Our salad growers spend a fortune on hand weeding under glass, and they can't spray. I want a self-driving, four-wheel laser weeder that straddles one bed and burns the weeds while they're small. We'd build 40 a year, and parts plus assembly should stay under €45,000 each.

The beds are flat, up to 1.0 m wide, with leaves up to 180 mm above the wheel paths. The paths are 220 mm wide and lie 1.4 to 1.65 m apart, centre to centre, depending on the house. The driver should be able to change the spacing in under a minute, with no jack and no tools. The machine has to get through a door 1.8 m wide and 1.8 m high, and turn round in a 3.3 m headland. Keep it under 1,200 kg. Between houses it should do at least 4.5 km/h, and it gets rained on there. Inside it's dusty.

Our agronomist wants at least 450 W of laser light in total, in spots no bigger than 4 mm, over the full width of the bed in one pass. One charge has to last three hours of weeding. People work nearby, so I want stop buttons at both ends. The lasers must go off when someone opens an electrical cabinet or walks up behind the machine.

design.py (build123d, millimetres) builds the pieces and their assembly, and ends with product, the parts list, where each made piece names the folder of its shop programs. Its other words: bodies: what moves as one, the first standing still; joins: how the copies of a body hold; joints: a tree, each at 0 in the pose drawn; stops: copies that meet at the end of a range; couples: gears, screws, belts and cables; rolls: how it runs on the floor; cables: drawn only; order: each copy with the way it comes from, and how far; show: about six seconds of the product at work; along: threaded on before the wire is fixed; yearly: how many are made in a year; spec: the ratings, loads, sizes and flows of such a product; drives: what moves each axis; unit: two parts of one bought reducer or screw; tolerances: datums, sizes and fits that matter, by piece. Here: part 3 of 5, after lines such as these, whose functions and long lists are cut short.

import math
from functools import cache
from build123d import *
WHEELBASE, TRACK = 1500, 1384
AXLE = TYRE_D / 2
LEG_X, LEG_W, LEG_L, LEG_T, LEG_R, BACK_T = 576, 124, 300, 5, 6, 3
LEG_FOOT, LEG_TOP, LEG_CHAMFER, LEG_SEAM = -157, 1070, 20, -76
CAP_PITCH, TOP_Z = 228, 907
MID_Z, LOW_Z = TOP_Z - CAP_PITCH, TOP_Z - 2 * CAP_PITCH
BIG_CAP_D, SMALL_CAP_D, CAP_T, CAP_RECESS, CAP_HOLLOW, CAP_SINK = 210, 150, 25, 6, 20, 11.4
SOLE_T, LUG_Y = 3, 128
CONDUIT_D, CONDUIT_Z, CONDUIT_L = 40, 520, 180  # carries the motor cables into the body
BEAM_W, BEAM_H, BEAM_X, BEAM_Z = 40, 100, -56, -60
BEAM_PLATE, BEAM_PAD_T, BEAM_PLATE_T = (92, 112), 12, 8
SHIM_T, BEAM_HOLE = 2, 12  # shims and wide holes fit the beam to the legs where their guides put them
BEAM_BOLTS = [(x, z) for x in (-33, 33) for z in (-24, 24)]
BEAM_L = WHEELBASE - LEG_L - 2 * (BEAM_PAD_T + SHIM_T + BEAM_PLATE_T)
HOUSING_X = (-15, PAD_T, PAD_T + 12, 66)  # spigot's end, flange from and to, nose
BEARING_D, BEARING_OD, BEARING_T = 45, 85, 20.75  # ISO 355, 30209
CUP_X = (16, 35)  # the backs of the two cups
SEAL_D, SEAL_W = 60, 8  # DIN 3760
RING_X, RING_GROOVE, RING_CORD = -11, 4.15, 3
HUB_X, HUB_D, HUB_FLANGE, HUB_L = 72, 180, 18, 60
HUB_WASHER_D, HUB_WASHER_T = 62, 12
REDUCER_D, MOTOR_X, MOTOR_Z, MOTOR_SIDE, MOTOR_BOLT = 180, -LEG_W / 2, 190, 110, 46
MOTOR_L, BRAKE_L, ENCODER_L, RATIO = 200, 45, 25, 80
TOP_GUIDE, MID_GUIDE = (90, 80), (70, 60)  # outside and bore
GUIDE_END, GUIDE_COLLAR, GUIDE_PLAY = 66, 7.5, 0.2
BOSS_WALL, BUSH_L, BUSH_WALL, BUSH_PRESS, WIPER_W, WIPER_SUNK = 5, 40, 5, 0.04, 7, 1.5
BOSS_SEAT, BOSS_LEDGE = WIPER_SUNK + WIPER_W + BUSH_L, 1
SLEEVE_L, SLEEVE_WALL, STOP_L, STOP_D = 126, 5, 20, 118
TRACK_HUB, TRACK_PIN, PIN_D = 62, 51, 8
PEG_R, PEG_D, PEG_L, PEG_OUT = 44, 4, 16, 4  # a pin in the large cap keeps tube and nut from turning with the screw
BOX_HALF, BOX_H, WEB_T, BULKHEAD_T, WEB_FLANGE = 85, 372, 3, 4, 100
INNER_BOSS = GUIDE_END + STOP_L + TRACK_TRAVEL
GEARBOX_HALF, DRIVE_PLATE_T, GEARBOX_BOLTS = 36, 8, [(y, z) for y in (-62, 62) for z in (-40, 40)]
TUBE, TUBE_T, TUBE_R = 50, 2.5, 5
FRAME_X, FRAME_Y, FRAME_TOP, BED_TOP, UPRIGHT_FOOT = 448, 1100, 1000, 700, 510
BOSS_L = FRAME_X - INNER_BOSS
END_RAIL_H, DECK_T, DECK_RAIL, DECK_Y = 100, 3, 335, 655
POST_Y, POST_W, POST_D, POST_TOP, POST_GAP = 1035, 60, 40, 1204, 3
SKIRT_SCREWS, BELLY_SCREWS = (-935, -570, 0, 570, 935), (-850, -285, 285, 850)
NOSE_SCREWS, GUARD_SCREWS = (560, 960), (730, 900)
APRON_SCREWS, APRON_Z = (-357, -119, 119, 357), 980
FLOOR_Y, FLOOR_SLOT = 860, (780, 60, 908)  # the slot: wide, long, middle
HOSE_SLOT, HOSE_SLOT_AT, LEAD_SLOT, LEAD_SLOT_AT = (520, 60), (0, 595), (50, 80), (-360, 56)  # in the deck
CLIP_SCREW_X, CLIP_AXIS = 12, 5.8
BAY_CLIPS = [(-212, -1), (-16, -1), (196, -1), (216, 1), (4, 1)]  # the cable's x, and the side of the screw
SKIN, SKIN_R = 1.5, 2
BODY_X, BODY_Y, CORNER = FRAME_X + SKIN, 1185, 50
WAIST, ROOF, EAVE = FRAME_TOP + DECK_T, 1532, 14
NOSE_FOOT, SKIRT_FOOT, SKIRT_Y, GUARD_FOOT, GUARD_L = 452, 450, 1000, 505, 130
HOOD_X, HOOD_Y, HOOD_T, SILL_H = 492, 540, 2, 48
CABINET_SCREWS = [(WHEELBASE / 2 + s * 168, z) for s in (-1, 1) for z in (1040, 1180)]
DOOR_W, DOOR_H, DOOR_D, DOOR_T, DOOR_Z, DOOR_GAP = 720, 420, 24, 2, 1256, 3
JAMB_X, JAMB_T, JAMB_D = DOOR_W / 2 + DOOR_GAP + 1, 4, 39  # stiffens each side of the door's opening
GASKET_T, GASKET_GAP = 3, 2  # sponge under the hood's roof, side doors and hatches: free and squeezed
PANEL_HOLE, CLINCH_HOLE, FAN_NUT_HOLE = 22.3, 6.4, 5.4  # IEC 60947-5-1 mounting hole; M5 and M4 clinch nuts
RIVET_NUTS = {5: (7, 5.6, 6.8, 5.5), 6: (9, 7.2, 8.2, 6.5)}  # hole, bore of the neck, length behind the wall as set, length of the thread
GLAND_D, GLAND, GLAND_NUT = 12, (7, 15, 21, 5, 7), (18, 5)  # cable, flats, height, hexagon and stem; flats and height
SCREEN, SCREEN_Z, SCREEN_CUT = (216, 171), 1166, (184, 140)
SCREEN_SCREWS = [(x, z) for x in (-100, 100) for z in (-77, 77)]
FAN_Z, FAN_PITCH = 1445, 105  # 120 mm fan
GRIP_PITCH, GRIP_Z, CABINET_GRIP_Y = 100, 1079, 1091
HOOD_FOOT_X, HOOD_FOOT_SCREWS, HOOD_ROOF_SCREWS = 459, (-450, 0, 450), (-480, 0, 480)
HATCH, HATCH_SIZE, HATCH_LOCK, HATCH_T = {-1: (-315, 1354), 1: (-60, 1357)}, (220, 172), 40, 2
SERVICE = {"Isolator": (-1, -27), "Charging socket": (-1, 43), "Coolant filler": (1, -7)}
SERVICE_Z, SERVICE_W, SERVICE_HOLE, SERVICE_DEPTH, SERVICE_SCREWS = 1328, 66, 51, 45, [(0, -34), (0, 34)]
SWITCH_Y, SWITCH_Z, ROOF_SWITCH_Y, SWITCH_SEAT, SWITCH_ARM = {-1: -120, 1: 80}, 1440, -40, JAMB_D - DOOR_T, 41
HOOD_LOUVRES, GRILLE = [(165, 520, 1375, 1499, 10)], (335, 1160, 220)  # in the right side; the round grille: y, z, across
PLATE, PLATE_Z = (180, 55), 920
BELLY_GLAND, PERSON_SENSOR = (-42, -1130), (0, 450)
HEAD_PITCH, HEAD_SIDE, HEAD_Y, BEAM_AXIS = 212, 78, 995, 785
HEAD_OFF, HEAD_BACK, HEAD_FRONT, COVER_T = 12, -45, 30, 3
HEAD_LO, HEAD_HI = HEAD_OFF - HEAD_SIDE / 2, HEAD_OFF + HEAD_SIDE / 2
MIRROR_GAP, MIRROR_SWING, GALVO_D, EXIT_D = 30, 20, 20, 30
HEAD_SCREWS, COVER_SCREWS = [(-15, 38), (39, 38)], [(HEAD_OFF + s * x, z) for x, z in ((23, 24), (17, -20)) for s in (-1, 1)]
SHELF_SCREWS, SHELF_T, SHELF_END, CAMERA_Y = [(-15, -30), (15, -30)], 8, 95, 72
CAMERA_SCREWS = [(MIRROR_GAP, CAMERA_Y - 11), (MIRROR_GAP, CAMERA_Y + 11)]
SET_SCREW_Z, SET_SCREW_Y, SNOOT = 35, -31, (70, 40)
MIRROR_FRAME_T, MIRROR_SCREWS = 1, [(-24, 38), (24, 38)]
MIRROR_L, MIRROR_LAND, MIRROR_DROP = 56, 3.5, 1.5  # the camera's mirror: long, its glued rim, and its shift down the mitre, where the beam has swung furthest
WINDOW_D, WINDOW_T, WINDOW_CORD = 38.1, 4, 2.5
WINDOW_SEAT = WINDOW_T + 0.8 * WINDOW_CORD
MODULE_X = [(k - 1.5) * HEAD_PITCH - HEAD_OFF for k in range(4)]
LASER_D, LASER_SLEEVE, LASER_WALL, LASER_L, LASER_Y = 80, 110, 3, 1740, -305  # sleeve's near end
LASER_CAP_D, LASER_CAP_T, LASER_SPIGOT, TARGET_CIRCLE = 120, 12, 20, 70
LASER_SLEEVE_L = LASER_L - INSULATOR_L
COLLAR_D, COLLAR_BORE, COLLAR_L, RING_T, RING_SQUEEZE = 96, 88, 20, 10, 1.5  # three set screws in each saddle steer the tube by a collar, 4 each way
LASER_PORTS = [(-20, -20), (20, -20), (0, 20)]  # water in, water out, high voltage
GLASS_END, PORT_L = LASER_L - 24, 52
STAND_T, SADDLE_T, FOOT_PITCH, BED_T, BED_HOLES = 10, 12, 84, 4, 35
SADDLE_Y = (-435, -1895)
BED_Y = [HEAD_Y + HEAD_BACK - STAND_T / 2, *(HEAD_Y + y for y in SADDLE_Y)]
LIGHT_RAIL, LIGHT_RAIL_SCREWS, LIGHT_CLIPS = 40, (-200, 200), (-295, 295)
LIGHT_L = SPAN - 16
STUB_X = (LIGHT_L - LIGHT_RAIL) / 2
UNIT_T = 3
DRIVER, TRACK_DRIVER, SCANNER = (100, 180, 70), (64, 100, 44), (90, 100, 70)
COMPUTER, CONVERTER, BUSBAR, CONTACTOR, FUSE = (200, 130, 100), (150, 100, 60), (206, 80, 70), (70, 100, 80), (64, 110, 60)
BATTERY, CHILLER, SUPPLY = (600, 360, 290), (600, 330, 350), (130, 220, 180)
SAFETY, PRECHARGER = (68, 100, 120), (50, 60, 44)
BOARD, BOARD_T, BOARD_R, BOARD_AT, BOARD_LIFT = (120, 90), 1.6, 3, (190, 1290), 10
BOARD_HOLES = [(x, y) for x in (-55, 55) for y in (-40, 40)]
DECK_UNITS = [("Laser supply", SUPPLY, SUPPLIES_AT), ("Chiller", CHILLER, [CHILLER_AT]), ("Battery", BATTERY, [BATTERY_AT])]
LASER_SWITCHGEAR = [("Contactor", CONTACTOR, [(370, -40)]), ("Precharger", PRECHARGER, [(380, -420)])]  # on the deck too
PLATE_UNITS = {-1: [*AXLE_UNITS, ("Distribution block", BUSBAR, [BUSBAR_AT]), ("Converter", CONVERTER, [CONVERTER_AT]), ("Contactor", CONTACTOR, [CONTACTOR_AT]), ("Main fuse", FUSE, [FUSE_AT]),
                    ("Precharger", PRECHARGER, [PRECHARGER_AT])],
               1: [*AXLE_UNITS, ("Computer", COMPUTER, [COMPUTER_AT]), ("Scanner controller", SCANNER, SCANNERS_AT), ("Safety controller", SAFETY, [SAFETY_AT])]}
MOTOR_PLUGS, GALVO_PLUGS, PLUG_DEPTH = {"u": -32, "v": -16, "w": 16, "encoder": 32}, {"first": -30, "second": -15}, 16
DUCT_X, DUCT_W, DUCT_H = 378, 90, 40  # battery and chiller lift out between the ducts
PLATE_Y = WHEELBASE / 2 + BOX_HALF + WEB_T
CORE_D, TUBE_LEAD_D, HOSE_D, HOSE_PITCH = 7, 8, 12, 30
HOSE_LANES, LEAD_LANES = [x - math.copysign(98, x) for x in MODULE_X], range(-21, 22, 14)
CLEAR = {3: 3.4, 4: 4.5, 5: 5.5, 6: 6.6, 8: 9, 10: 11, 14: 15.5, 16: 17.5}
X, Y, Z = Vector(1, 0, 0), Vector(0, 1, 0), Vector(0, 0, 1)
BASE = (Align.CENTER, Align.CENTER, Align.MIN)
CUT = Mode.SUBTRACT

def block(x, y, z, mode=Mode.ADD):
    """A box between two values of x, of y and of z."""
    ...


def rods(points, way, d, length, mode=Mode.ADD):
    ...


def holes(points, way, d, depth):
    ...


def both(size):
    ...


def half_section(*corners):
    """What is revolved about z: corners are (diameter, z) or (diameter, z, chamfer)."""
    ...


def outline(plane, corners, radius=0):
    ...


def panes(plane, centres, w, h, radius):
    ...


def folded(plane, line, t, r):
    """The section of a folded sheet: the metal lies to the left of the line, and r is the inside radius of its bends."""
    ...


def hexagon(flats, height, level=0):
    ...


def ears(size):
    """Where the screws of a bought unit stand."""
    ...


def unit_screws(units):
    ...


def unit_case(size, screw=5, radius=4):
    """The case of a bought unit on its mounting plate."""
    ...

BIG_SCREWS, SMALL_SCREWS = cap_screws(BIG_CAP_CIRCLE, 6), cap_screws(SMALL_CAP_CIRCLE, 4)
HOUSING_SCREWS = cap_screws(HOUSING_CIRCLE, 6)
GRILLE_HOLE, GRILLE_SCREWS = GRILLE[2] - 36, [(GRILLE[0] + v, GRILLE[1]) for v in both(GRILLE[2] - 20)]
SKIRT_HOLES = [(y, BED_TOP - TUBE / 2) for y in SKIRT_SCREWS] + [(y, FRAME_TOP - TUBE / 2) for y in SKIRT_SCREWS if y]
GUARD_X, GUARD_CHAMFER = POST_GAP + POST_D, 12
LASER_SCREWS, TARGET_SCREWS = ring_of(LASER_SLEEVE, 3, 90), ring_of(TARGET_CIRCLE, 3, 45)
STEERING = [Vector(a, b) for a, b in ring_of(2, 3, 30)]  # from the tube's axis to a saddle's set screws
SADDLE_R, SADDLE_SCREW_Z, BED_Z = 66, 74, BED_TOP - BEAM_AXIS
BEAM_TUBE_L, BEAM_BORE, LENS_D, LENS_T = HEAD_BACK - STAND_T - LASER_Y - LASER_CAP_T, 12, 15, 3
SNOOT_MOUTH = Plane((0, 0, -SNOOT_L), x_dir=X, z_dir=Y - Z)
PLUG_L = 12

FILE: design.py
# Each unit's plugs: (x, +1 above or -1 below, across)
PLUGS = {"Wheel driver": {"supply": (-30, 1, 22), "brake": (-12, 1, 10), "bus in": (20, 1, 11), "bus out": (40, 1, 11), **{name: (x, -1, 14) for name, x in MOTOR_PLUGS.items()}},
         "Track driver": {"supply": (-20, 1, 14), "bus in": (20, 1, 11), "bus out": (-20, -1, 11), "motor": (20, -1, 14)},
         "Scanner controller": {"bus in": (30, 1, 11), "bus out": (-30, 1, 11), "laser": (15, 1, 10), **{name: (x, -1, 10) for name, x in GALVO_PLUGS.items()}},
         "Computer": {name: (x, s, 11) for s, names in ((1, ("supply", "board", "front", "left dome", "right dome", "left sensor", "right sensor")),
                                                       (-1, ("camera 4", "camera 3", "camera 2", "camera 1", "scanners", "screen", "aerial"))) for x, name in zip(range(-60, 61, 20), names)},
         "Converter": {**{name: (x, 1, 14) for x, name in zip((-48, -24, 16, 40, 60), ("plus", "minus", "fan", "computer", "board"))},
                       **{f"brake {number}": (x, -1, 10) for number, x in enumerate((24, -24, -48, 48), 1)}},
         "Safety controller": {name: (x, s, 11) for s, names in ((1, ("board", "stop loop", "front door", "hood")), (-1, ("rear door", "radio", "key", "person"))) for x, name in zip((-27, -13, 13, 27), names)},
         "Precharger": {"in": (-12, 1, 11), "out": (12, 1, 11)},
         "Distribution block": {name: (x, s, 22) for s, names in ((1, ("plus", "minus", "wheel 3", "wheel 4", "lasers")), (-1, ("wheel 1", "track 1", "track 2", "chiller", "converter", "wheel 2")))
                                for x, name in zip(range(-75, 76, 30), names)},
         "Contactor": {"in": (20, -1, 22), "out": (-20, 1, 22), "coil": (20, 1, 11)}, "Main fuse": {"in": (-20, 1, 22), "out": (-20, -1, 22), "tap": (20, 1, 14)}}


def plug_height(size):
    return size[2] - PLUG_DEPTH


def wall_unit(size, kind, fins=0):
    w, h, d = size
    with BuildPart() as unit:
        unit_case(size)
        for x, s, across in PLUGS[kind].values():
            rods([(x, s * h / 2, plug_height(size))], s * Y, across, PLUG_L)
        if fins:
            with Locations((0, 0, d)):
                with GridLocations((w - 16) / fins, 0, fins, 1):
                    Box((w - 16) / fins / 2, h - 16, 8, mode=CUT)
    return unit.part


@cache
def make_wheel_driver():
    return wall_unit(DRIVER, "Wheel driver", 7)


@cache
def make_track_driver():
    return wall_unit(TRACK_DRIVER, "Track driver", 4)


@cache
def make_scanner_controller():
    return wall_unit(SCANNER, "Scanner controller")


@cache
def make_computer():
    return wall_unit(COMPUTER, "Computer", 14)


@cache
def make_converter():
    return wall_unit(CONVERTER, "Converter", 10)


@cache
def make_distribution_block():
    return wall_unit(BUSBAR, "Distribution block")


@cache
def make_contactor():
    return wall_unit(CONTACTOR, "Contactor")


@cache
def make_main_fuse():
    return wall_unit(FUSE, "Main fuse")


@cache
def make_precharger():
    return wall_unit(PRECHARGER, "Precharger")


@cache
def make_safety_controller():
    return wall_unit(SAFETY, "Safety controller")


def service_fitting():
    """The flange and body of what stands on a service bracket."""
    extrude(panes(Plane.XY, [(0, 0)], SERVICE_W - 2, 82, 12), UNIT_T)
    rods([(0, 0)], -Z, SERVICE_HOLE - 1, SERVICE_DEPTH)
    holes(SERVICE_SCREWS, Z, CLEAR[5], UNIT_T)


@cache
def make_isolator():
    with BuildPart() as isolator:
        service_fitting()
        rods([(0, 0)], Z, 54, 14)
        extrude(panes(Plane.XY, [(0, 0)], 12, 54, 5), 36)
    return isolator.part


@cache
def make_charging_socket():
    with BuildPart() as inlet:
        service_fitting()
        extrude(panes(Plane.XY, [(0, 0)], 54, 34, 4), 24)
        holes([(x, 0, 24) for x in both(24)], -Z, 18, 20)
    return inlet.part


@cache
def make_coolant_filler():
    with BuildPart() as filler:
        service_fitting()
        revolve(half_section((0, 0), (36, 0), (36, 24, 2), (0, 24)), Axis.Z)
    return filler.part


# Terminals on top of what stands on the deck: (x, y, across)
TERMINALS = {"Battery": {"plus": (-240, -120, 28), "minus": (195, -120, 28), "charge": (-240, 120, 28)},
             "Chiller": {"supply": (200, -130, 18), "fill": (260, -130, 18), "flow switch": (-280, 60, 11),
                         **{f"{name} {k}": (x, y, 14) for k, x in enumerate(HOSE_LANES, 1) for name, y in (("feed", 145), ("return", 145 - HOSE_PITCH))}},
             "Laser supply": {"in": (0, -80, 28), "out": (0, -30, 28), "tube": (30, 30, 16), "trigger": (-30, 80, 10)}}


def deck_unit(size, kind):
    unit_case(size, 6, 8)
    for x, y, across in TERMINALS[kind].values():
        rods([(x, y, size[2])], Z, across, PLUG_L)


@cache
def make_battery():
    with BuildPart() as battery:
        deck_unit(BATTERY, "Battery")
        extrude(folded(Plane.XZ.offset(-40), [(70, BATTERY[2]), (70, BATTERY[2] + 36), (-70, BATTERY[2] + 36), (-70, BATTERY[2])], 10, 6), 20)
    return battery.part


@cache
def make_chiller():
    w, h, d = CHILLER
    with BuildPart() as chiller:
        deck_unit(CHILLER, "Chiller")
        holes([(w / 2, 0, d / 2)], -X, 240, 12)
        extrude(panes(Plane.YZ.offset(-w / 2), [(0, 40 + 30 * k) for k in range(10)], h - 60, 14, 4), 8, mode=CUT)
    return chiller.part


@cache
def make_laser_supply():
    with BuildPart() as supply:
        deck_unit(SUPPLY, "Laser supply")
    return supply.part


@cache
def make_interlock_board():
    with BuildPart() as board:
        extrude(panes(Plane.XY, [(0, 0)], *BOARD, BOARD_R), BOARD_T)
        holes(BOARD_HOLES, Z, 3.2, BOARD_T)
    return board.part


@cache
def make_board_standoff():
    with BuildPart() as standoff:
        hexagon(5.5, BOARD_LIFT)
        rods([(0, 0)], -Z, 3, 6)
        holes([(0, 0, BOARD_LIFT)], -Z, 3, 7)
    return standoff.part


@cache
def make_cabinet_fan():
    with BuildPart() as fan:
        extrude(panes(Plane.XY, [(0, 0)], 120, 120, 6), 25)
        holes([(0, 0, 2)], Z, 114, 23)
        with BuildSketch():  # the finger guard
            for r in (57, 47.5, 38, 28.5):
                Circle(r)
                Circle(r - 7.5, mode=CUT)
            Rectangle(120, 4, mode=CUT)
            Rectangle(4, 120, mode=CUT)
        extrude(amount=2, mode=CUT)
        rods([(0, 0)], Z, 42, 25)
        with Locations(*[Rot(0, 0, 360 * k / 7) * Pos(38.5, 0, 12.5) * Rot(35, 0, 0) for k in range(7)]):
            Box(39, 22, 1.5)
        holes([(x, y) for x in both(FAN_PITCH) for y in both(FAN_PITCH)], Z, CLEAR[4], 25)
    return fan.part


STEM_L = 30


def stem():
    """The M22 x 1.5 neck of a panel fitting."""
    rods([(0, 0)], -Z, 22, STEM_L)


def thin_nut(d, flats, height):
    with BuildPart() as nut:
        hexagon(flats, height)
        holes([(0, 0)], Z, d, height)
    return nut.part


@cache
def make_panel_nut():
    return thin_nut(22, 27, 5)


@cache
def make_small_gland():
    cable, flats, height, collar, stem_l = GLAND
    with BuildPart() as body:
        revolve(half_section((cable, -stem_l), (GLAND_D, -stem_l, 0.7), (GLAND_D, 0), (flats - 1, 0), (flats - 1, height, 0.2 * flats), (cable, height)), Axis.Z)
        hexagon(flats, collar)
        hexagon(flats, 0.64 * height - collar - 1, collar + 1)
        holes([(0, 0)], Z, cable, height)
    return body.part


@cache
def make_small_gland_nut():
    return thin_nut(GLAND_D, *GLAND_NUT)


def clip_loop(width, legs):
    """Round a cable of 7 that runs along y."""
    rods([(0, -width / 2, CLIP_AXIS)], Y, 2 * CLIP_AXIS - 0.2, width)
    block(legs, both(width), (0, 1.8))
    holes([(0, -width / 2, CLIP_AXIS)], Y, 7, width)


@cache
def make_cable_clip():
    with BuildPart() as clip:
        clip_loop(12, (0, 18))
        holes([(CLIP_SCREW_X, 0)], Z, 5.3, 1.8)
    return clip.part


@cache
def make_door_clip():
    with BuildPart() as clip:
        clip_loop(20, both(26))
    return clip.part


@cache
def make_emergency_stop():
    with BuildPart() as button:
        revolve(half_section((0, 0), (30, 0), (30, 10), (22, 10), (22, 18), (48, 22), (48, 29), (38, 33), (20, 35), (0, 35)), Axis.Z)
        stem()
    return button.part


@cache
def make_push_button():
    with BuildPart() as button:
        revolve(half_section((0, 0), (26, 0), (26, 7, 1), (20, 7), (20, 11, 1.5), (0, 11)), Axis.Z)
        stem()
    return button.part


@cache
def make_key_switch():
    with BuildPart() as switch:
        add(make_push_button())
        block(both(2), both(8), (5, 11), CUT)
    return switch.part


@cache
def make_door_switch():
    with BuildPart() as switch:  # senses the shut door across 3 of air
        rods([(0, 0)], Z, 26, JAMB_D - DOOR_T - 3)
        stem()
    return switch.part


@cache
def make_person_sensor():
    """Hangs under the belly, and looks back through the beams' field at the operator's place."""
    with BuildPart() as sensor:
        extrude(outline(Plane.YZ, [(-45, 0), (40, 0), (40, 42), (-30, 42)], 3), 50, both=True)
        stem()
    return sensor.part


TOWER_OUT, TOWER_D, TOWER_TIERS = 36, 48, (232, 268, 340)


@cache
def make_signal_tower():
    with BuildPart() as tower:
        rods([(0, 0)], Z, 32, 5)
        stem()
        rods([(0, 0)], Z, 18, TOWER_OUT)
        rods([(-11, 0, TOWER_OUT)], X, 26, 22)
        for y, d, length in ((0, 22, 30), (30, 15, 155), (185, 26, 20), (205, TOWER_D, TOWER_TIERS[0] - 205)):
            rods([(0, y, TOWER_OUT)], Y, d, length)
    return tower.part


@cache
def make_green_tier():
    with BuildPart() as tier:
        rods([(0, TOWER_TIERS[0], TOWER_OUT)], Y, TOWER_D, TOWER_TIERS[1] - TOWER_TIERS[0])
    return tier.part


@cache
def make_upper_tiers():
    with BuildPart() as tiers:
        rods([(0, TOWER_TIERS[1], TOWER_OUT)], Y, TOWER_D, TOWER_TIERS[2] - TOWER_TIERS[1])
        fillet(tiers.edges().sort_by(Axis.Y)[-1], 8)
        with Locations(Plane((0, sum(TOWER_TIERS[1:]) / 2, TOWER_OUT), z_dir=Y)):  # the seam between the two
            Torus(TOWER_D / 2, 0.8, mode=CUT)
    return tiers.part


@cache
def make_aerial():
    with BuildPart() as aerial:
        rods([(0, 0)], Z, 26, 3)
        stem()
        rods([(0, 0)], Z, 12, 40)
        extrude(outline(Plane.YZ, [(-7, 30), (102, 22), (102, 50), (-7, 44)], 3), 7, both=True)
    return aerial.part


@cache
def make_dome_camera():
    with BuildPart() as dome:
        rods([(0, 0)], Z, 88, 14)
        with Locations((0, 0, 14)):
            Sphere(43, arc_size1=0, align=BASE)
        stem()
        with BuildSketch(Plane(Vector(0, 0, 14) + DOME_VIEW * 22, x_dir=X, z_dir=DOME_VIEW)):  # the visor
            Circle(27)
            Circle(24, mode=CUT)
            Rectangle(54, 27, align=(Align.CENTER, Align.MIN), mode=Mode.INTERSECT)
        extrude(amount=34)
        holes([Vector(0, 0, 14) + DOME_VIEW * 22], DOME_VIEW, 46, 30)
    return dome.part


DOME_VIEW = Vector(0, -0.5, 1).normalized()


@cache
def make_dome_lens():
    with BuildPart() as lens:
        rods([Vector(0, 0, 14) + DOME_VIEW * 22], DOME_VIEW, 46, 24)
        fillet(lens.faces().sort_by(Axis.Z)[-1].edges(), 7)
    return lens.part


def two_eyes(w, h, d):
    with BuildPart() as sensor:
        extrude(panes(Plane.XY, [(0, 0)], w, h, h / 2 - 1), d)
        stem()
        holes([(x, 0, d) for x in both(w - h - 2)], -Z, h / 2, 3)
    return sensor.part


@cache
def make_range_sensor():
    return two_eyes(98, 38, 20)


@cache
def make_sensor_eye():
    with BuildPart() as eye:
        Cylinder(9.5, 3, align=BASE)
    return eye.part


@cache
def make_side_sensor():
    return two_eyes(76, 28, 28)


LAMP = (118, 82, 52, 15)  # wide, high, deep, above its shelf


@cache
def make_work_lamp():
    """Its foot stands on y = 0 and it shines along +z."""
    w, h, d, lift = LAMP
    with BuildPart() as lamp:
        extrude(panes(Plane.XY.offset(-d / 2), [(0, lift + h / 2)], w, h, 8), d + 12)
        extrude(panes(Plane.XY.offset(d / 2 + 8), [(0, lift + h / 2)], w - 14, h - 14, 4), 4, mode=CUT)
        with Locations((0, lift + h / 2, -d / 2)):
            with GridLocations(12, 0, 8, 1):
                Box(6, h, 24, mode=CUT)
        block(both(56), (0, lift), both(26))
        holes([(0, 0, 0)], Y, 6, 12)
    return lamp.part


@cache
def make_lamp_lens():
    w, h, d, lift = LAMP
    with BuildPart() as lens:
        extrude(panes(Plane.XY.offset(d / 2 + 8), [(0, lift + h / 2)], w - 14, h - 14, 4), 3.5)
        with Locations((0, lift + h / 2, d / 2 + 11.5)):
            with GridLocations(20, 16, 5, 4):
                Cone(2, 7, 2.5, align=(Align.CENTER, Align.CENTER, Align.MAX), mode=CUT)
    return lens.part


@cache
def make_light_bar():
    with BuildPart() as bar:
        block(both(LIGHT_L), (-18, LIGHT_RAIL / 2), (-14, 0))
        holes([(x, LIGHT_RAIL / 2, -7) for x in LIGHT_CLIPS], -Y, 5, 10)
    return bar.part


SCREEN_FRAME_T, FLAP_AXIS = 3, (SCREEN[1] / 2 + 12, 8)


@cache
def make_touch_screen():
    face = SCREEN_FRAME_T + 8
    with BuildPart() as screen:
        extrude(panes(Plane.XY.offset(SCREEN_FRAME_T), [(0, 0)], *SCREEN, 6), 8)
        extrude(panes(Plane.XY.offset(SCREEN_FRAME_T), [(0, 0)], SCREEN_CUT[0] - 1, SCREEN_CUT[1] - 1, 3), -36)
        block(both(179), both(107), (face - 1, face), CUT)
        holes([(x, y, SCREEN_FRAME_T) for x, y in SCREEN_SCREWS], Z, 4, 7)
    return screen.part


@cache
def make_screen_glass():
    with BuildPart() as glass:
        block(both(176), both(104), (SCREEN_FRAME_T + 7, SCREEN_FRAME_T + 7.8))
    return glass.part


@cache
def make_screen_frame():
    y, z = FLAP_AXIS
    with BuildPart() as frame:
        extrude(panes(Plane.XY, [(0, 0)], SCREEN[0] + 16, SCREEN[1] + 16, 6), SCREEN_FRAME_T)
        extrude(panes(Plane.XY, [(0, 0)], *SCREEN_CUT, 2), SCREEN_FRAME_T, mode=CUT)
        holes(SCREEN_SCREWS, Z, CLEAR[4], SCREEN_FRAME_T)
        for x in both(120):
            block((x - 6, x + 6), (y - 6, y + 3), (0, z + 3))
        holes([(-70, y, z)], X, 3.2, 140)
    return frame.part


@cache
def make_screen_flap():
    y, z = FLAP_AXIS
    with BuildPart() as flap:
        extrude(panes(Plane.XY.offset(1), [(0, y + 8 + 86)], SCREEN[0] + 16, 172, 6), 3)
        extrude(panes(Plane.XY.offset(1), [(0, y + 180)], 24, 12, 3), 3)  # the tab that it is lifted by
        block(both(107.6), (y - 2, y + 10), (1, z + 2))
        rods([(-66, y, z)], X, 3, 132)
    return flap.part


@cache
def make_grip():
    with BuildPart() as grip:
        with BuildLine(Plane.YZ):
            FilletPolyline((-GRIP_PITCH / 2, 0), (-GRIP_PITCH / 2, 32), (GRIP_PITCH / 2, 32), (GRIP_PITCH / 2, 0), radius=12)
        with BuildSketch():
            with Locations((0, -GRIP_PITCH / 2)):
                Circle(4.5)
        sweep()
        holes([(0, y) for y in both(GRIP_PITCH)], Z, 5, 12)
    return grip.part


@cache
def make_round_grille():
    d = GRILLE[2]
    with BuildPart() as grille:
        revolve(half_section((0, 8), (GRILLE_HOLE - 2, 8), (GRILLE_HOLE - 2, 0), (d, 0), (d, 4), (GRILLE_HOLE + 4, 4), (GRILLE_HOLE, 12), (0, 12)), Axis.Z)
        for y in range(-78, 79, 13):
            w = 2 * math.sqrt((GRILLE_HOLE / 2 - 3) ** 2 - (abs(y) + 5) ** 2)
            block(both(w), (y - 5, y + 5), (8, 12), CUT)
        holes([(x, 0) for x in both(d - 20)], Z, CLEAR[5], 4)
    return grille.part


@cache
def make_radio_receiver():
    with BuildPart() as receiver:
        extrude(panes(Plane.XY, [(0, 0)], 62, 38, 16), 20)
        fillet(receiver.edges().group_by(Axis.Z)[-1], 6)
    return receiver.part


# ================================================================ standard screws, nuts and pins
def screw(name):
    """Its head bears on z = 0 and its shank points down."""
    kind, size = name.split()
    d, length = map(int, size[1:].split("x"))
    key = {3: 2.5, 4: 3, 5: 4, 6: 5, 8: 6, 10: 8}.get(d)
    with BuildPart() as part:
        if kind == "ISO4762":
            top, head = d, {3: 5.5, 4: 7, 5: 8.5, 6: 10, 8: 13, 10: 16}[d]
            revolve(half_section((0, -length), (d, -length, 0.5), (d, 0), (head, 0), (head, d, 0.1 * d), (0, d)), Axis.Z)
        elif kind == "ISO7380":
            top, key = 0.55 * d, 0.6 * d
            revolve(half_section((0, -length), (d, -length, 0.5), (d, 0), (1.9 * d, 0), (1.9 * d, 0.08 * d), (1.5 * d, 0.36 * d), (0.8 * d, top), (0, top)), Axis.Z)
        elif kind == "ISO10642":
            top, key = 0, 0.6 * d
            revolve(half_section((0, -length), (d, -length, 0.5), (d, -0.62 * d), (2.24 * d, 0), (0, 0)), Axis.Z)
        elif kind == "ISO4026":
            top, key = 0, d / 2
            revolve(half_section((0, -length), (d, -length, 0.5), (d, 0), (0, 0)), Axis.Z)
        else:
            flats, top = {14: (21, 8.8), 16: (24, 10)}[d]
            revolve(half_section((0, -length), (d, -length, 0.6), (d, 0), (0, 0)), Axis.Z)
            hexagon(flats, top)
        if key:
            with BuildSketch(Plane.XY.offset(top)):
                RegularPolygon(key / 2, 6, major_radius=False)
            extrude(amount=-0.4 * d, mode=CUT)
    return part.part


def clinch_nut(d, hole, body):
    with BuildPart() as nut:
        revolve(half_section((d, -0.9), (hole, -0.9), (hole, 0), (body, 0), (body, 2), (d, 2)), Axis.Z)
    return nut.part


@cache
def make_clinch_nut():
    return clinch_nut(5, CLINCH_HOLE, 8.7)


@cache
def make_fan_nut():
    return clinch_nut(4, FAN_NUT_HOLE, 7.9)


def rivet_nut(d, wall):
    """As set, flush with z = 0: its neck has folded to a collar behind the wall."""
    hole, neck, behind, thread = RIVET_NUTS[d]
    length = wall + behind
    with BuildPart() as nut:
        revolve(half_section((d, -length), (hole, -length, 0.4), (hole, -wall - 1.2), (hole + 2.4, -wall - 1.2), (hole + 2.4, -wall), (hole, -wall), (hole, -0.5), (hole + 1, 0),
                             (neck, 0), (neck, thread - length), (d, thread - length)), Axis.Z)
    return nut.part


@cache
def make_tube_nut():
    return rivet_nut(5, TUBE_T)


@cache
def make_plate_nut():
    return rivet_nut(5, WEB_T)


@cache
def make_deck_nut():
    return rivet_nut(6, DECK_T)


def spring_pin(d, length):
    with BuildPart() as pin:
        revolve(half_section((0.6 * d, 0), (d, 0, 0.1 * d), (d, length, 0.1 * d), (0.6 * d, length)), Axis.Z)
        block(both(0.12 * d), (-d, 0), (0, length), CUT)
    return pin.part


@cache
def make_cross_pin():
    return spring_pin(PIN_D, 35)


@cache
def make_cap_pin():
    return spring_pin(PEG_D, PEG_L)

# ================================================================ where each copy stands, what it moves with, and the order of assembly
PLACES, BODIES, JOINS, OPEN = {}, {"frame": []}, [], [[]]
SIDE = {1: Rot(0, 0, 0), -1: Rot(0, 0, 180)}  # as built for the right side, or for the control end
SIDE_NAME, END_NAME = {-1: "left", 1: "right"}, {-1: "front", 1: "rear"}
PAIR = (-1, 1)
CORNERS = [(s, e) for e in PAIR for s in PAIR]


def facing(point, way, x_dir=None):
    return Location(Plane(Vector(point), x_dir=x_dir, z_dir=way))


def upright(point, way):
    """On a wall: z points out of it and y up."""
    return facing(point, way, Z.cross(way))


def turned(at, way):
    return [round(v, 5) + 0.0 for v in Plane(at).from_local_coords(Vector(way)) - at.position]


def copy(piece, at, body="frame"):
    PLACES.setdefault(piece, []).append(at)
    BODIES.setdefault(body, []).append(name := f"{piece}-{len(PLACES[piece])}")
    return name


def step(names, at, *moves):
    """The moves lead from its place outward, in the coordinates at."""
    path = [turned(at, move) for move in moves]
    way = {"path": path} if len(path) > 1 else {"from": [round(v, 5) for v in Vector(*path[0]).normalized()], "travel": round(Vector(*path[0]).length, 1)}
    OPEN[-1].append({"put": names, **way})


def fit(piece, at, *moves, body="frame", **joins):
    name = copy(piece, at, body)
    step([name], at, *moves)
    JOINS.extend([name, other, kind] for kind, others in joins.items() for other in others)
    return name


def fit_unit(parts, at, *moves):
    """The parts of one bought unit go in together: (piece, body) or (piece, body, place)."""
    names = [copy(piece, at * place[0] if place else at, body) for piece, body, *place in parts]
    step(names, at, *moves)
    return names


def fasten(piece, at, points, way, body="frame", then=()):
    """Screws, or nuts, side by side; way points from the work to their heads."""
    names = [copy(piece, at * facing(p, way), body) for p in points]
    step(names, at, way * (int(SCREWS[piece].split("x")[1]) + 3 if piece in SCREWS else STEM_L + 2), *then)
    return names


def aside():
    OPEN.append([])


def bring(group, at, *moves):
    steps = OPEN.pop()
    OPEN[-1].append({"group": group, "steps": steps})
    step([f"@{group}"], at, *moves)


def panel_fitting(parts, at, t=SKIN, body="frame"):
    names = fit_unit([(piece, body, *place) for piece, *place in parts], at, Z * 60)
    fasten("Panel nut", at, [(0, 0, -t)], -Z, body)
    return names


def set_nuts(holder, at, points, way, piece="Tube nut"):
    """Rivet nuts, set after coating; each grips by the collar that its neck folds into."""
    names = [copy(piece, at * facing(p, way)) for p in points]
    step(names, at, way * 15)
    JOINS.extend([name, holder, "crimp"] for name in names)


def fit_gland(at):
    fit("Small gland", at, Z * 15)
    fit("Small gland nut", at * facing((0, 0, -SKIN), -Z, X), Z * 120, Y * -100)


def clinch_nuts(sheet, at, points, t=SKIN):
    """M4 nuts, pressed into the back of a sheet whose face is z = 0."""
    names = fasten("Fan nut", at, [(x, y, -t) for x, y in points], -Z)
    JOINS.extend([name, sheet, "press"] for name in names)


SCREWS = {}


def locked(use, size, lock="thread lock"):
    """Every screw is locked: by a nylon patch where it touches plastics or stands near optics."""
    SCREWS[name := f"{use}, {lock}"] = size
    return name


PANEL_SCREW, FRAME_SCREW = locked("Panel screw", "ISO7380 M5x10", "nylon patch"), locked("Frame screw", "ISO7380 M5x12", "nylon patch")
UNIT_SCREW, FAN_SCREW = locked("Unit screw", "ISO4762 M5x16", "nylon patch"), locked("Fan screw", "ISO4762 M4x30", "nylon patch")
SCREEN_SCREW, BOARD_SCREW = locked("Screen screw", "ISO7380 M4x10", "nylon patch"), locked("Board screw", "ISO4762 M3x6", "nylon patch")
SET_SCREW, STAND_SCREW = locked("Galvanometer set screw", "ISO4026 M4x10", "nylon patch"), locked("Stand screw", "ISO4762 M5x20")
COVER_SCREW, CLAMP_SCREW, FOOT_SCREW = locked("Cover screw", "ISO7380 M4x10"), locked("Clamp screw", "ISO4762 M6x25"), locked("Foot screw", "ISO4762 M6x16")
RAIL_SCREW, CLIP_SCREW, SOLE_SCREW = locked("Rail screw", "ISO4762 M5x40"), locked("Clip screw", "ISO7380 M5x25"), locked("Sole screw", "ISO4762 M6x12")
CAP_SCREW, MOTOR_SCREW = locked("Cap screw", "ISO10642 M5x30"), locked("Motor screw", "ISO4762 M8x25")
STEERING_SCREW, MIRROR_SCREW = locked("Steering screw", "ISO4026 M5x20", "nylon patch"), locked("Mirror screw", "ISO7380 M4x8", "nylon patch")
BEAM_SCREW, HOUSING_SCREW = locked("Beam screw", "ISO4762 M10x20"), locked("Housing screw", "ISO4762 M10x45")
WHEEL_BOLT, HUB_BOLT = locked("Wheel bolt", "ISO4017 M14x25"), locked("Hub bolt", "ISO4017 M16x40")
WORLD = Location()
RAIL_X, RAIL_Y, LOW_RAIL, TOP_RAIL = FRAME_X - TUBE / 2, FRAME_Y - TUBE / 2, BED_TOP - TUBE / 2, FRAME_TOP - TUBE / 2
WEB_Y = [WHEELBASE / 2 + v for v in both(2 * BOX_HALF)]


def weld_guide_block(s, e):
    """Two bulkheads and two bosses: small enough for the mill, which bores all four seats before the block goes into the frame."""
    at = SIDE[s] * Pos(0, s * e * WHEELBASE / 2, 0)
    places = {size: at * facing((INNER_BOSS, 0, AXLE + z), X) for size, z in (("Top", TOP_Z), ("Lower", MID_Z))}
    aside()
    inner = fit("Bulkhead", at * Pos(INNER_BOSS + 20, 0, FRAME_TOP), X * -100)
    bosses = {fit(f"{size} boss", place, Z * 80, weld=[inner]): (size, place) for size, place in places.items()}
    outer = fit("Bulkhead", at * Pos(FRAME_X - 10, 0, FRAME_TOP), X * 100, weld=bosses)
    bring(f"{corner_name(s, e)} guide block", at, Z * 100)
    return inner, outer, bosses

def weld_frame():
    """MIG welded in a jig, with two mandrels through each axle's guide blocks; then it is powder coated, and takes its nuts and bushes."""
    low, top, ends, nuts = {}, {}, {}, []
    for s in PAIR:
        low[s] = fit("Side rail", SIDE[s] * Pos(RAIL_X, 0, LOW_RAIL), Z * 100)
        if s < 0:
            beds = [fit("Bed angle", Pos(0, y - BED_HOLES, BED_TOP) * Rot(-90, 0, 0), Y * -100, weld=[low[s]]) for y in BED_Y]
    JOINS.extend([bed, low[1], "weld"] for bed in beds)
    for s in PAIR:
        posts = [fit("Upright", Pos(s * RAIL_X, e * WEB_Y[1], BED_TOP), Z * 100, weld=[low[s]]) for e in PAIR]
        posts += [fit("Upright", Pos(s * RAIL_X, e * DECK_RAIL, BED_TOP), Z * 100, weld=[low[s]]) for e in PAIR]
        top[s] = fit("Side rail", SIDE[s] * Pos(RAIL_X, 0, TOP_RAIL), Z * 100, weld=posts)
        nuts += [(rail[s], SIDE[s], [(FRAME_X, y, z) for y, z in SKIRT_HOLES if z == level], X) for rail, level in ((low, LOW_RAIL), (top, TOP_RAIL))]
        nuts.append((low[s], SIDE[s], [(RAIL_X, y, BED_TOP - TUBE) for y in BELLY_SCREWS], -Z))
        for e in PAIR:
            ends[s, e] = fit("Corner upright", SIDE[s] * Pos(RAIL_X, s * e * RAIL_Y, UPRIGHT_FOOT), X * 100, weld=[low[s], top[s]])
            packers = [fit("Post packer", SIDE[s] * Pos(FRAME_X, s * e * (POST_Y - 8), z), X * 50, weld=[rail[s]]) for z, rail in ((LOW_RAIL, low), (TOP_RAIL, top))]
            post = fit("Corner post", SIDE[s] * Pos(FRAME_X + POST_GAP + POST_D / 2, s * e * POST_Y, BED_TOP - TUBE), X * 100, weld=packers)
            fit("Post cap", Pos(s * (FRAME_X + POST_GAP + POST_D / 2), e * POST_Y, POST_TOP), Z * 50, weld=[post])
            nuts.append((post, SIDE[s], [(FRAME_X + GUARD_X, s * e * POST_Y, z) for z in GUARD_SCREWS], X))
        nuts.append((ends[s, -1], WORLD, [(s * FRAME_X, -RAIL_Y, z) for z in NOSE_SCREWS], s * X))
    joists = [fit("Cross rail", Pos(0, e * DECK_RAIL, TOP_RAIL), Z * 100, weld=top.values()) for e in PAIR]
    bosses, webs = {}, []
    for e in PAIR:
        corners = [ends[s, e] for s in PAIR]
        low_end = fit("Bay rail" if e > 0 else "Cross rail", SIDE[e] * Pos(0, RAIL_Y, LOW_RAIL), Y * 100, weld=corners)
        end_rail = fit("End rail", SIDE[e] * Pos(0, RAIL_Y, FRAME_TOP - END_RAIL_H / 2), Y * 100, weld=corners)
        rails = [fit("Cross rail", Pos(0, e * y, TOP_RAIL), Z * 100, weld=top.values()) for y in WEB_Y]
        fit("Box floor", Pos(0, e * WHEELBASE / 2, FRAME_TOP - 2 * TUBE_R), Z * 100, weld=rails)
        plates = []
        for s in PAIR:
            inner, outer, pair = weld_guide_block(s, e)
            JOINS.extend([plate, rail, "weld"] for plate, rail in ((inner, rails[0]), (inner, rails[1]), (outer, top[s])))
            plates += [inner, outer]
            bosses |= pair
        webs.append(fit("Guide web", SIDE[-e] * Pos(0, -WEB_Y[0], FRAME_TOP), Z * 400, weld=[rails[0], *plates]))
        webs.append(fit("Control back plate" if e > 0 else "Power back plate", SIDE[e] * Pos(0, WEB_Y[1], FRAME_TOP), Z * 400, weld=[rails[1], *plates]))
        fit("Drive plate", SIDE[e] * Pos(GEARBOX_HALF, WHEELBASE / 2, AXLE + TOP_Z), Z * 200, weld=webs[-2:])
        fit("Cabinet floor", SIDE[e] * Pos(0, FLOOR_SLOT[2], FRAME_TOP), Y * 300, weld=[end_rail, *top.values()])
        nuts.append((end_rail, SIDE[e], [(x, FRAME_Y, APRON_Z) for x in APRON_SCREWS], Y))
        nuts.append((webs[-1], SIDE[e], [(x, PLATE_Y, z) for x, z in unit_screws(PLATE_UNITS[e])], Y, "Plate nut"))
        nuts += [(wall, SIDE[e], [(s * FRAME_X, y, z) for y, z in spots], s * X, "Plate nut") for wall, spots in zip(webs[-2:], (CABINET_SCREWS[:2], CABINET_SCREWS[2:])) for s in PAIR]
    nuts.append((low_end, WORLD, [(x, FRAME_Y - LIGHT_RAIL / 2, BED_TOP - TUBE) for x in LIGHT_RAIL_SCREWS] + [(x, RAIL_Y, BED_TOP - TUBE) for x in both(2 * STUB_X)], -Z))
    nuts.append((low_end, WORLD, [(x + side * CLIP_SCREW_X, RAIL_Y, BED_TOP) for x, side in BAY_CLIPS], Z))
    deck = fit("Deck", Pos(0, 0, WAIST), Z * 100, weld=[*top.values(), *joists])
    nuts.append((deck, WORLD, [(s * HOOD_FOOT_X, y, WAIST) for s in PAIR for y in HOOD_FOOT_SCREWS], Z, "Plate nut"))
    nuts += [(deck, WORLD, [(x, y, WAIST) for x, y in unit_screws(units)], Z, nut) for units, nut in ((DECK_UNITS, "Deck nut"), (LASER_SWITCHGEAR, "Plate nut"))]
    ducts = {s: fit("Cable duct", Pos(s * DUCT_X, 0, FRAME_TOP + BOX_H), Z * 100, weld=webs) for s in PAIR}
    for piece, (s, _) in SERVICE.items():
        bracket = fit("Service bracket", service_place(piece), Z * 100, weld=[deck, ducts[s]])
        nuts.append((bracket, service_place(piece), SERVICE_SCREWS, Z, "Plate nut"))
    for s, at in zip(PAIR, HOOD_SWITCHES):
        fit("Side switch bracket", at, Z * 50, weld=[ducts[s]])
    fit("Roof switch bracket", HOOD_SWITCHES[2], Y * -50, weld=[ducts[-1]])
    for row in nuts:
        set_nuts(*row)
    for name, (size, place) in bosses.items():
        for mouth in (place * Rot(180, 0, 0), place * Pos(0, 0, BOSS_L)):
            fit(f"{size} bush", mouth * Pos(0, 0, -BOSS_SEAT), Z * 80, press=[name])
            fit(f"{size} wiper", mouth * Pos(0, 0, -WIPER_SUNK - WIPER_W), Z * 30, press=[name])
    fit("Hose grommet", Pos(*HOSE_SLOT_AT, FRAME_TOP), Z * 20)
    fit("Lead grommet", Pos(*LEAD_SLOT_AT, FRAME_TOP), Z * 20)
    for e in PAIR:
        fit(f"{END_NAME[e].title()} grommet", SIDE[e] * Pos(0, FLOOR_SLOT[2], FRAME_TOP), Z * 20)


def service_place(piece):
    s, y = SERVICE[piece]
    return upright((s * (DUCT_X + DUCT_W / 2 + WEB_T), HATCH[s][0] + y, SERVICE_Z), s * X)


# Behind the left and the right side door, and under the roof
HOOD_SWITCHES = [*[upright((s * (HOOD_X + GASKET_GAP - SWITCH_SEAT), SWITCH_Y[s], SWITCH_Z), s * X) for s in PAIR],
                 facing((SWITCH_ARM - DUCT_X - DUCT_W / 2 - WEB_T, ROOF_SWITCH_Y, ROOF + GASKET_GAP - SWITCH_SEAT), Z, -Y)]


HEADS = [Pos(x, HEAD_Y, BEAM_AXIS) for x in MODULE_X]
GALVOS = {"first": facing((0, 0, 0), Z, (X - Y).normalized()), "second": facing((MIRROR_GAP, 0, 0), -Y, (-X - Z).normalized())}


def build_laser(k, at):
    """The laser slides in from the control end and is bolted down, then its head; in place, the set screws steer the beam onto the first mirror."""
    def bolt_down(rows):
        fasten(FOOT_SCREW, WORLD, [(at.position.X + v, y, BED_TOP - BED_T) for y in rows for v in both(FOOT_PITCH)], -Z)

    def steer(way):
        fasten(STEERING_SCREW, tube_at, [way * (COLLAR_D / 2 + 19.98) + Z * (LASER_Y - y) for y in SADDLE_Y], way)

    aside()
    tube_at = at * facing((0, LASER_Y, 0), -Y, X)
    sleeve = fit("Laser sleeve", tube_at, Z * 100)
    for y, way in zip(SADDLE_Y, (200, -300)):
        fit("Laser saddle", at * Pos(0, y, 0), Y * way, clamp=[sleeve])
        fasten(CLAMP_SCREW, at, [(14, y, SADDLE_SCREW_Z)], X)
    steer(STEERING[-1])
    aside()
    tube = fit("Laser tube", tube_at, Z * 100)
    for y, way in zip(SADDLE_Y, (-200, 300)):
        ring = fit("Laser ring", tube_at * Pos(0, 0, LASER_Y - y), Z * way, press=[tube])
        fit("Laser collar", tube_at * Pos(0, 0, LASER_Y - y), Z * way, press=[ring])
    fit("Terminal boot", tube_at * Pos(*LASER_PORTS[2], GLASS_END), Z * 80, press=[tube])
    bring(f"tube {k}", tube_at, Z * (LASER_L + 50))
    for way in STEERING[:-1]:
        steer(way)
    front = tube_at * Rot(0, 180, 0)
    for piece, place, kind in (("Laser front cap", front, COVER_SCREW), ("Laser rear cap", tube_at * Pos(0, 0, LASER_SLEEVE_L), SCREEN_SCREW)):
        fit(piece, place, Z * 160)
        for a, b in LASER_SCREWS:
            fasten(kind, place, [(a, b, -LASER_SPIGOT / 2)], Vector(a, b).normalized())
    fasten(PANEL_SCREW, front, [(a, b, LASER_CAP_T) for a, b in TARGET_SCREWS], Z)
    bring(f"laser {k}", at, Y * 2300)
    bolt_down(BED_Y[1:])

    aside()
    pipe_at = at * facing((0, LASER_Y + LASER_CAP_T, 0), Y)
    pipe = fit("Beam tube", pipe_at, Z * 40)
    fit("Focus lens", pipe_at * Pos(0, 0, BEAM_TUBE_L + STAND_T + 6 - LENS_T), Z * 20, glue=[pipe])
    fit("Head stand", at * Pos(0, HEAD_BACK - STAND_T / 2, 0), Y * 40)
    fit("Scan head", at, Y * 40)
    fasten(STAND_SCREW, at, [(x, HEAD_BACK - STAND_T, z) for x, z in HEAD_SCREWS], -Y)
    for (which, place), screw_at, way in zip(GALVOS.items(), ((-GALVO_D / 2 - 9.98, 0, SET_SCREW_Z), (MIRROR_GAP + GALVO_D / 2 + 9.98, SET_SCREW_Y, 0)), (-X, X)):
        fit_unit([("Galvanometer", "frame"), ("Scan mirror", f"{which} mirror {k}")], at * place, Z * 80)
        fasten(SET_SCREW, at, [screw_at], way)
    fit("Head cover", at * Pos(0, HEAD_FRONT, 0), Y * 20)
    fasten(COVER_SCREW, at, [(x, HEAD_FRONT + COVER_T, z) for x, z in COVER_SCREWS], Y)
    aside()
    under = at * Pos(0, 0, HEAD_LO)
    shelf = fit("Camera shelf", under, Z * 20)
    snoot_at = under * Pos(MIRROR_GAP, 0, -SHELF_T)
    fit("Mirror snoot", snoot_at, Z * -20, weld=[shelf])
    fit("Laser window", under * Pos(MIRROR_GAP, 0, -WINDOW_SEAT), Z * 20)
    fit("Window ring", under * Pos(MIRROR_GAP, 0, (WINDOW_T - WINDOW_SEAT) / 2), Z * 20)
    frame = fit("Mirror frame", snoot_at, Z * -60)
    fasten(MIRROR_SCREW, snoot_at, [(x, y, -MIRROR_FRAME_T) for x, y in MIRROR_SCREWS], -Z)
    fit("Camera mirror", snoot_at * Location(SNOOT_MOUTH) * Pos(0, MIRROR_DROP, MIRROR_FRAME_T), Z * 20, glue=[frame])
    fit("Aiming camera", under * Pos(MIRROR_GAP, CAMERA_Y, -SHELF_T), Y * 80)
    fasten(UNIT_SCREW, under, CAMERA_SCREWS, Z)
    bring(f"camera {k}", at, Z * -30)
    fasten(UNIT_SCREW, under, [(x, y, -SHELF_T) for x, y in SHELF_SCREWS], -Z)
    bring(f"head {k}", at, Y * 450)
    bolt_down(BED_Y[:1])


def on_plate(e, spot):
    return SIDE[e] * upright((spot[0], PLATE_Y, spot[1]), Y)


def fit_electrics():
    for piece, size, spots in DECK_UNITS:
        for x, y in spots:
            at = Pos(x, y, WAIST)
            fit(piece, at, Z * 450)
            fasten(FOOT_SCREW, at, [(a, b, UNIT_T) for a, b in ears(size)], Z)
    on_plates = [(piece, size, on_plate(e, spot), [Z * 120]) for e in PAIR for piece, size, spots in PLATE_UNITS[e] for spot in spots]
    on_deck = [(piece, size, Pos(*spot, WAIST), [Z * 120, Y * (-200 - spot[1]), X * 200]) for piece, size, (spot,) in LASER_SWITCHGEAR]
    for piece, size, at, moves in on_plates + on_deck:
        fit(piece, at, *moves)
        fasten(UNIT_SCREW, at, [(x, y, UNIT_T) for x, y in ears(size)], Z, then=moves)
    for piece in SERVICE:
        fit(piece, service_place(piece), Z * 80)
        fasten(UNIT_SCREW, service_place(piece), [(x, y, UNIT_T) for x, y in SERVICE_SCREWS], Z)
    for x, side in BAY_CLIPS:
        at = Pos(x, RAIL_Y, BED_TOP) * SIDE[side]
        fit("Cable clip", at, Z * 20)
        fasten(FRAME_SCREW, at, [(CLIP_SCREW_X, 0, 1.8)], Z)
    at = on_plate(1, BOARD_AT)
    fasten("Board standoff", at, BOARD_HOLES, Z)
    fit("Interlock board", at * Pos(0, 0, BOARD_LIFT), Z * 40)
    fasten(BOARD_SCREW, at, [(x, y, BOARD_LIFT + BOARD_T) for x, y in BOARD_HOLES], Z)


def fit_underside():
    belly = Pos(0, 0, BED_TOP - TUBE - SKIN)
    aside()
    fit("Belly pan", belly, Z * 100)
    fit_gland(belly * facing(BELLY_GLAND, -Z, X))
    panel_fitting([("Person sensor",)], belly * facing(PERSON_SENSOR, -Z, X))
    bring("belly", belly, Z * -200)
    fasten(FRAME_SCREW, WORLD, [(s * RAIL_X, y, BED_TOP - TUBE - SKIN) for s in PAIR for y in BELLY_SCREWS], -Z)
    at = Pos(0, FRAME_Y - LIGHT_RAIL / 2, BED_TOP - TUBE - LIGHT_RAIL / 2)
    fit("Light rail", at, Z * -60)
    fasten(RAIL_SCREW, at, [(x, 0, -9) for x in LIGHT_RAIL_SCREWS], -Z)
    for x in both(2 * STUB_X):
        stub = Pos(x, RAIL_Y, at.position.Z) * Rot(0, 0, 90)
        fit("Rail stub", stub, Z * -60)
        fasten(RAIL_SCREW, stub, [(0, 0, -9)], -Z)
    fit("Light bar", at * Pos(0, 0, -LIGHT_RAIL / 2), Z * -40)
    for x in LIGHT_CLIPS:
        clip = at * upright((x, LIGHT_RAIL / 2, 0), Y)
        fit("Light clip", clip, Z * 30)
        fasten(CLIP_SCREW, clip, [(0, 0, 3)], Z)
        fasten(PANEL_SCREW, clip, [(0, -27, 3)], Z)
    for s in PAIR:
        skirt = fit("Skirt", SIDE[s] * Pos(BODY_X, 0, SKIRT_FOOT), Z * -70, X * 100)
        fasten(FRAME_SCREW, SIDE[s], [(BODY_X, y, z) for y, z in SKIRT_HOLES], X)
        fit("Name plate", SIDE[s] * upright((BODY_X, 0, PLATE_Z), X), Z * 20, glue=[skirt])


def leg_place(s, e):
    return Pos(0, e * WHEELBASE / 2, AXLE) * SIDE[s] * Pos(LEG_X, 0, 0)


def along_axle(x, z=0, way=1):
    """For turned pieces of a leg: their z runs outward, or inward."""
    return facing((x, 0, z), way * X, -Z)


def corner_name(s, e):
    return f"{END_NAME[e]} {SIDE_NAME[s]}"


def build_leg(s, e):
    at, name, side = leg_place(s, e), corner_name(s, e), f"{SIDE_NAME[s]} side"
    wheel, rotor, axle = f"{name} wheel", f"{name} rotor", at * along_axle(0)
    aside()
    channel = fit("Leg channel", at, X * 100, body=side)
    for y in both(LEG_L - 2 * LEG_T - (LEG_L / 2 - LEG_T - LUG_Y) * 2):
        fit("Sole lug", at * Pos(BEAM_X + 14, y, LEG_FOOT), Z * -30, body=side, weld=[channel])
    back = fit("Leg back", at, X * -100, body=side, weld=[channel])
    fit("Hub pad", axle, Z * 30, body=side, weld=[channel])
    for piece, z in (("Top sleeve", TOP_Z), ("Lower sleeve", MID_Z)):
        fit(piece, at * along_axle(FRAME_X - LEG_X, z), Z * -150, body=side, weld=[channel, back])
    pipe_at = at * along_axle(BACK_T - LEG_W, CONDUIT_Z, -1)
    pipe = fit("Conduit", pipe_at, Z * 30, body=side, weld=[back])
    fit("Leg top", at * Pos(0, 0, LEG_TOP), Z * 30, body=side, weld=[channel, back])
    fit("Beam pad", at * upright((BEAM_X, -s * e * LEG_L / 2, BEAM_Z), -s * e * Y), Z * 30, body=side, weld=[channel, back])
    fit("Conduit bush", pipe_at * Pos(0, 0, CONDUIT_L), Z * 20, body=side, press=[pipe])

    aside()
    motor = at * Pos(MOTOR_X, 0, MOTOR_Z)
    fit_unit([("Reducer", side), ("Reducer output", wheel), ("Reducer input", rotor, Pos(MOTOR_X, 0, 0))], at, Z * -100)
    fit_unit([("Wheel motor", side), ("Wheel motor rotor", rotor), ("Wheel brake", side, Pos(0, 0, MOTOR_L)), ("Wheel encoder", side, Pos(0, 0, MOTOR_L + BRAKE_L))], motor, Z * 60)
    fasten(MOTOR_SCREW, motor, [(a, b, 12) for a in both(2 * MOTOR_BOLT) for b in both(2 * MOTOR_BOLT)], Z, side)
    bring(f"{name} drive", at, Z * -650)

    aside()
    housing = fit("Bearing housing", axle, Z * 100, body=side)
    outer = fit_unit([("Bearing cup", side), ("Bearing cone", wheel)], axle * Pos(0, 0, CUP_X[1]), Z * 50)
    fit("Hub seal", axle * Pos(0, 0, HOUSING_X[3] - SEAL_W), Z * 30, body=side, press=[housing])
    spindle = fit("Hub shaft", axle, Z * 200, body=wheel, press=outer[1:])
    inner = fit_unit([("Bearing cup", side), ("Bearing cone", wheel)], axle * Pos(0, 0, CUP_X[0]) * Rot(180, 0, 0), Z * 140)
    JOINS.extend([[outer[0], housing, "press"], [inner[0], housing, "press"], [inner[1], spindle, "press"]])
    fit("Lock nut", axle * Pos(0, 0, CUP_X[0] - BEARING_T) * Rot(180, 0, 0), Z * 110, body=wheel)
    fit("Housing ring", axle * Pos(0, 0, RING_X + RING_GROOVE / 2), Z * -110, body=side)
    for turn in (0, 180):
        fit("Drive key", axle * Rot(0, 0, turn), Y * 20, body=wheel)
    fit("Hub key", axle, Y * 20, body=wheel)
    bring(f"{name} hub", axle, Z * 140)
    fasten(HOUSING_SCREW, axle, [(u, v, HOUSING_X[2]) for u, v in HOUSING_SCREWS], Z, side)
    fit("Wheel hub", axle, Z * 70, body=wheel)
    fit("Hub washer", axle * Pos(0, 0, HUB_X + HUB_L), Z * 20, body=wheel)
    fasten(HUB_BOLT, axle, [(0, 0, HUB_X + HUB_L + HUB_WASHER_T)], Z, wheel)
    aside()
    sole = fit("Leg sole", at * Pos(0, 0, LEG_FOOT - SOLE_T), Z * -30, body=side)
    fit("Drive rest", at * Pos(MOTOR_X, 0, 0), Z * 30, body=side, weld=[sole])
    bring(f"{name} sole", at, Z * -100)
    fasten(SOLE_SCREW, at, [(BEAM_X + 14, y, LEG_FOOT - SOLE_T) for y in both(2 * LUG_Y)], -Z, side)
    close_with_cap(at * along_axle(-LEG_W, 0, -1), side)
    close_with_cap(at * along_axle(0, LOW_Z), side)
    bring(f"{name} leg", at, X * 250)

    for piece, z in (("Top guide tube", TOP_Z), ("Lower guide tube", MID_Z)):
        fit(piece, at * along_axle(GUIDE_END - LEG_X, z), Z * 560, body=side)
    close_with_cap(at * along_axle(0, MID_Z), side)
    end = at * along_axle(GUIDE_END - LEG_X, TOP_Z)
    fit("Stop collar", end, Z * -(STOP_L + 1), X * -200, body=side)
    fit(f"{SIDE_NAME[s].title()} track nut", end, Z * 560, body=side)
    for way in (-X, X):
        dog = copy("Collar screw, thread lock", end * facing(way * TOP_GUIDE[1] / 2 + Z * STOP_L / 2, way), side)
        step([dog], end, way * 28, Z * 40, Y * 70, X * -400)


def close_with_cap(at, body):
    fit("Small cap", at, Z * 30, body=body)
    fasten(CAP_SCREW, at, [(a, b, CAP_T) for a, b in SMALL_SCREWS], Z, body)


def build_track_drive(e):
    at, body = SIDE[e] * Pos(0, WHEELBASE / 2, AXLE + TOP_Z), f"{END_NAME[e]} track screw"
    _, output = fit_unit([("Track motor", "frame"), ("Track motor output", body)], at, Z * 320)
    fasten(MOTOR_SCREW, at, [(GEARBOX_HALF + DRIVE_PLATE_T, y, z) for y, z in GEARBOX_BOLTS], X, then=[X * 60, Z * 200])
    for s in PAIR:
        screw_at = Pos(0, e * WHEELBASE / 2, AXLE + TOP_Z) * SIDE[s] * along_axle(0)
        fit(f"{SIDE_NAME[s].title()} track screw", screw_at, Z * 600, body=body)
        fit("Cross pin", screw_at * facing((17.5, 0, TRACK_PIN), -X), Z * 60, body=body, press=[output])
        cap_at, side = leg_place(s, e) * along_axle(0, TOP_Z), f"{SIDE_NAME[s]} side"
        aside()
        lid = fit("Large cap", cap_at, Z * 30, body=side)
        fit("Cap pin", cap_at * Pos(0, PEG_R, CAP_RECESS - PEG_OUT), Z * -20, body=side, press=[lid])
        bring(f"{corner_name(s, e)} cap", cap_at, Z * 30)
        fasten(CAP_SCREW, cap_at, [(a, b, CAP_T) for a, b in BIG_SCREWS], Z, side)


def build_side_beam(s):
    side, at = f"{SIDE_NAME[s]} side", SIDE[s] * Pos(LEG_X + BEAM_X, 0, AXLE + BEAM_Z)
    aside()
    beam = fit("Side beam", at, Z * 100, body=side)
    ends = [at * upright((0, e * (BEAM_L / 2 + BEAM_PLATE_T), 0), -e * Y) for e in PAIR]
    for end in ends:
        fit("Beam end plate", end, Z * -30, body=side, weld=[beam])
    bring(f"{SIDE_NAME[s]} beam", at, X * -200)
    for end in ends:
        fit("Beam shim", end * Pos(0, 0, -SHIM_T), Y * -200, body=side)
        fasten(BEAM_SCREW, end, [(x, z, BEAM_PLATE_T) for x, z in BEAM_BOLTS], Z, side)


def fit_grip(at, t):
    fit("Grip", at, Z * 40)
    fasten(PANEL_SCREW, at, [(0, y, -t) for y in both(GRIP_PITCH)], -Z)


SIDE_DOOR_LIFT = GASKET_GAP + SKIN
LOUVRE_NAMES = {-1: ("Tall louvre", "Wide louvre"), 1: ("Fine louvre",)}
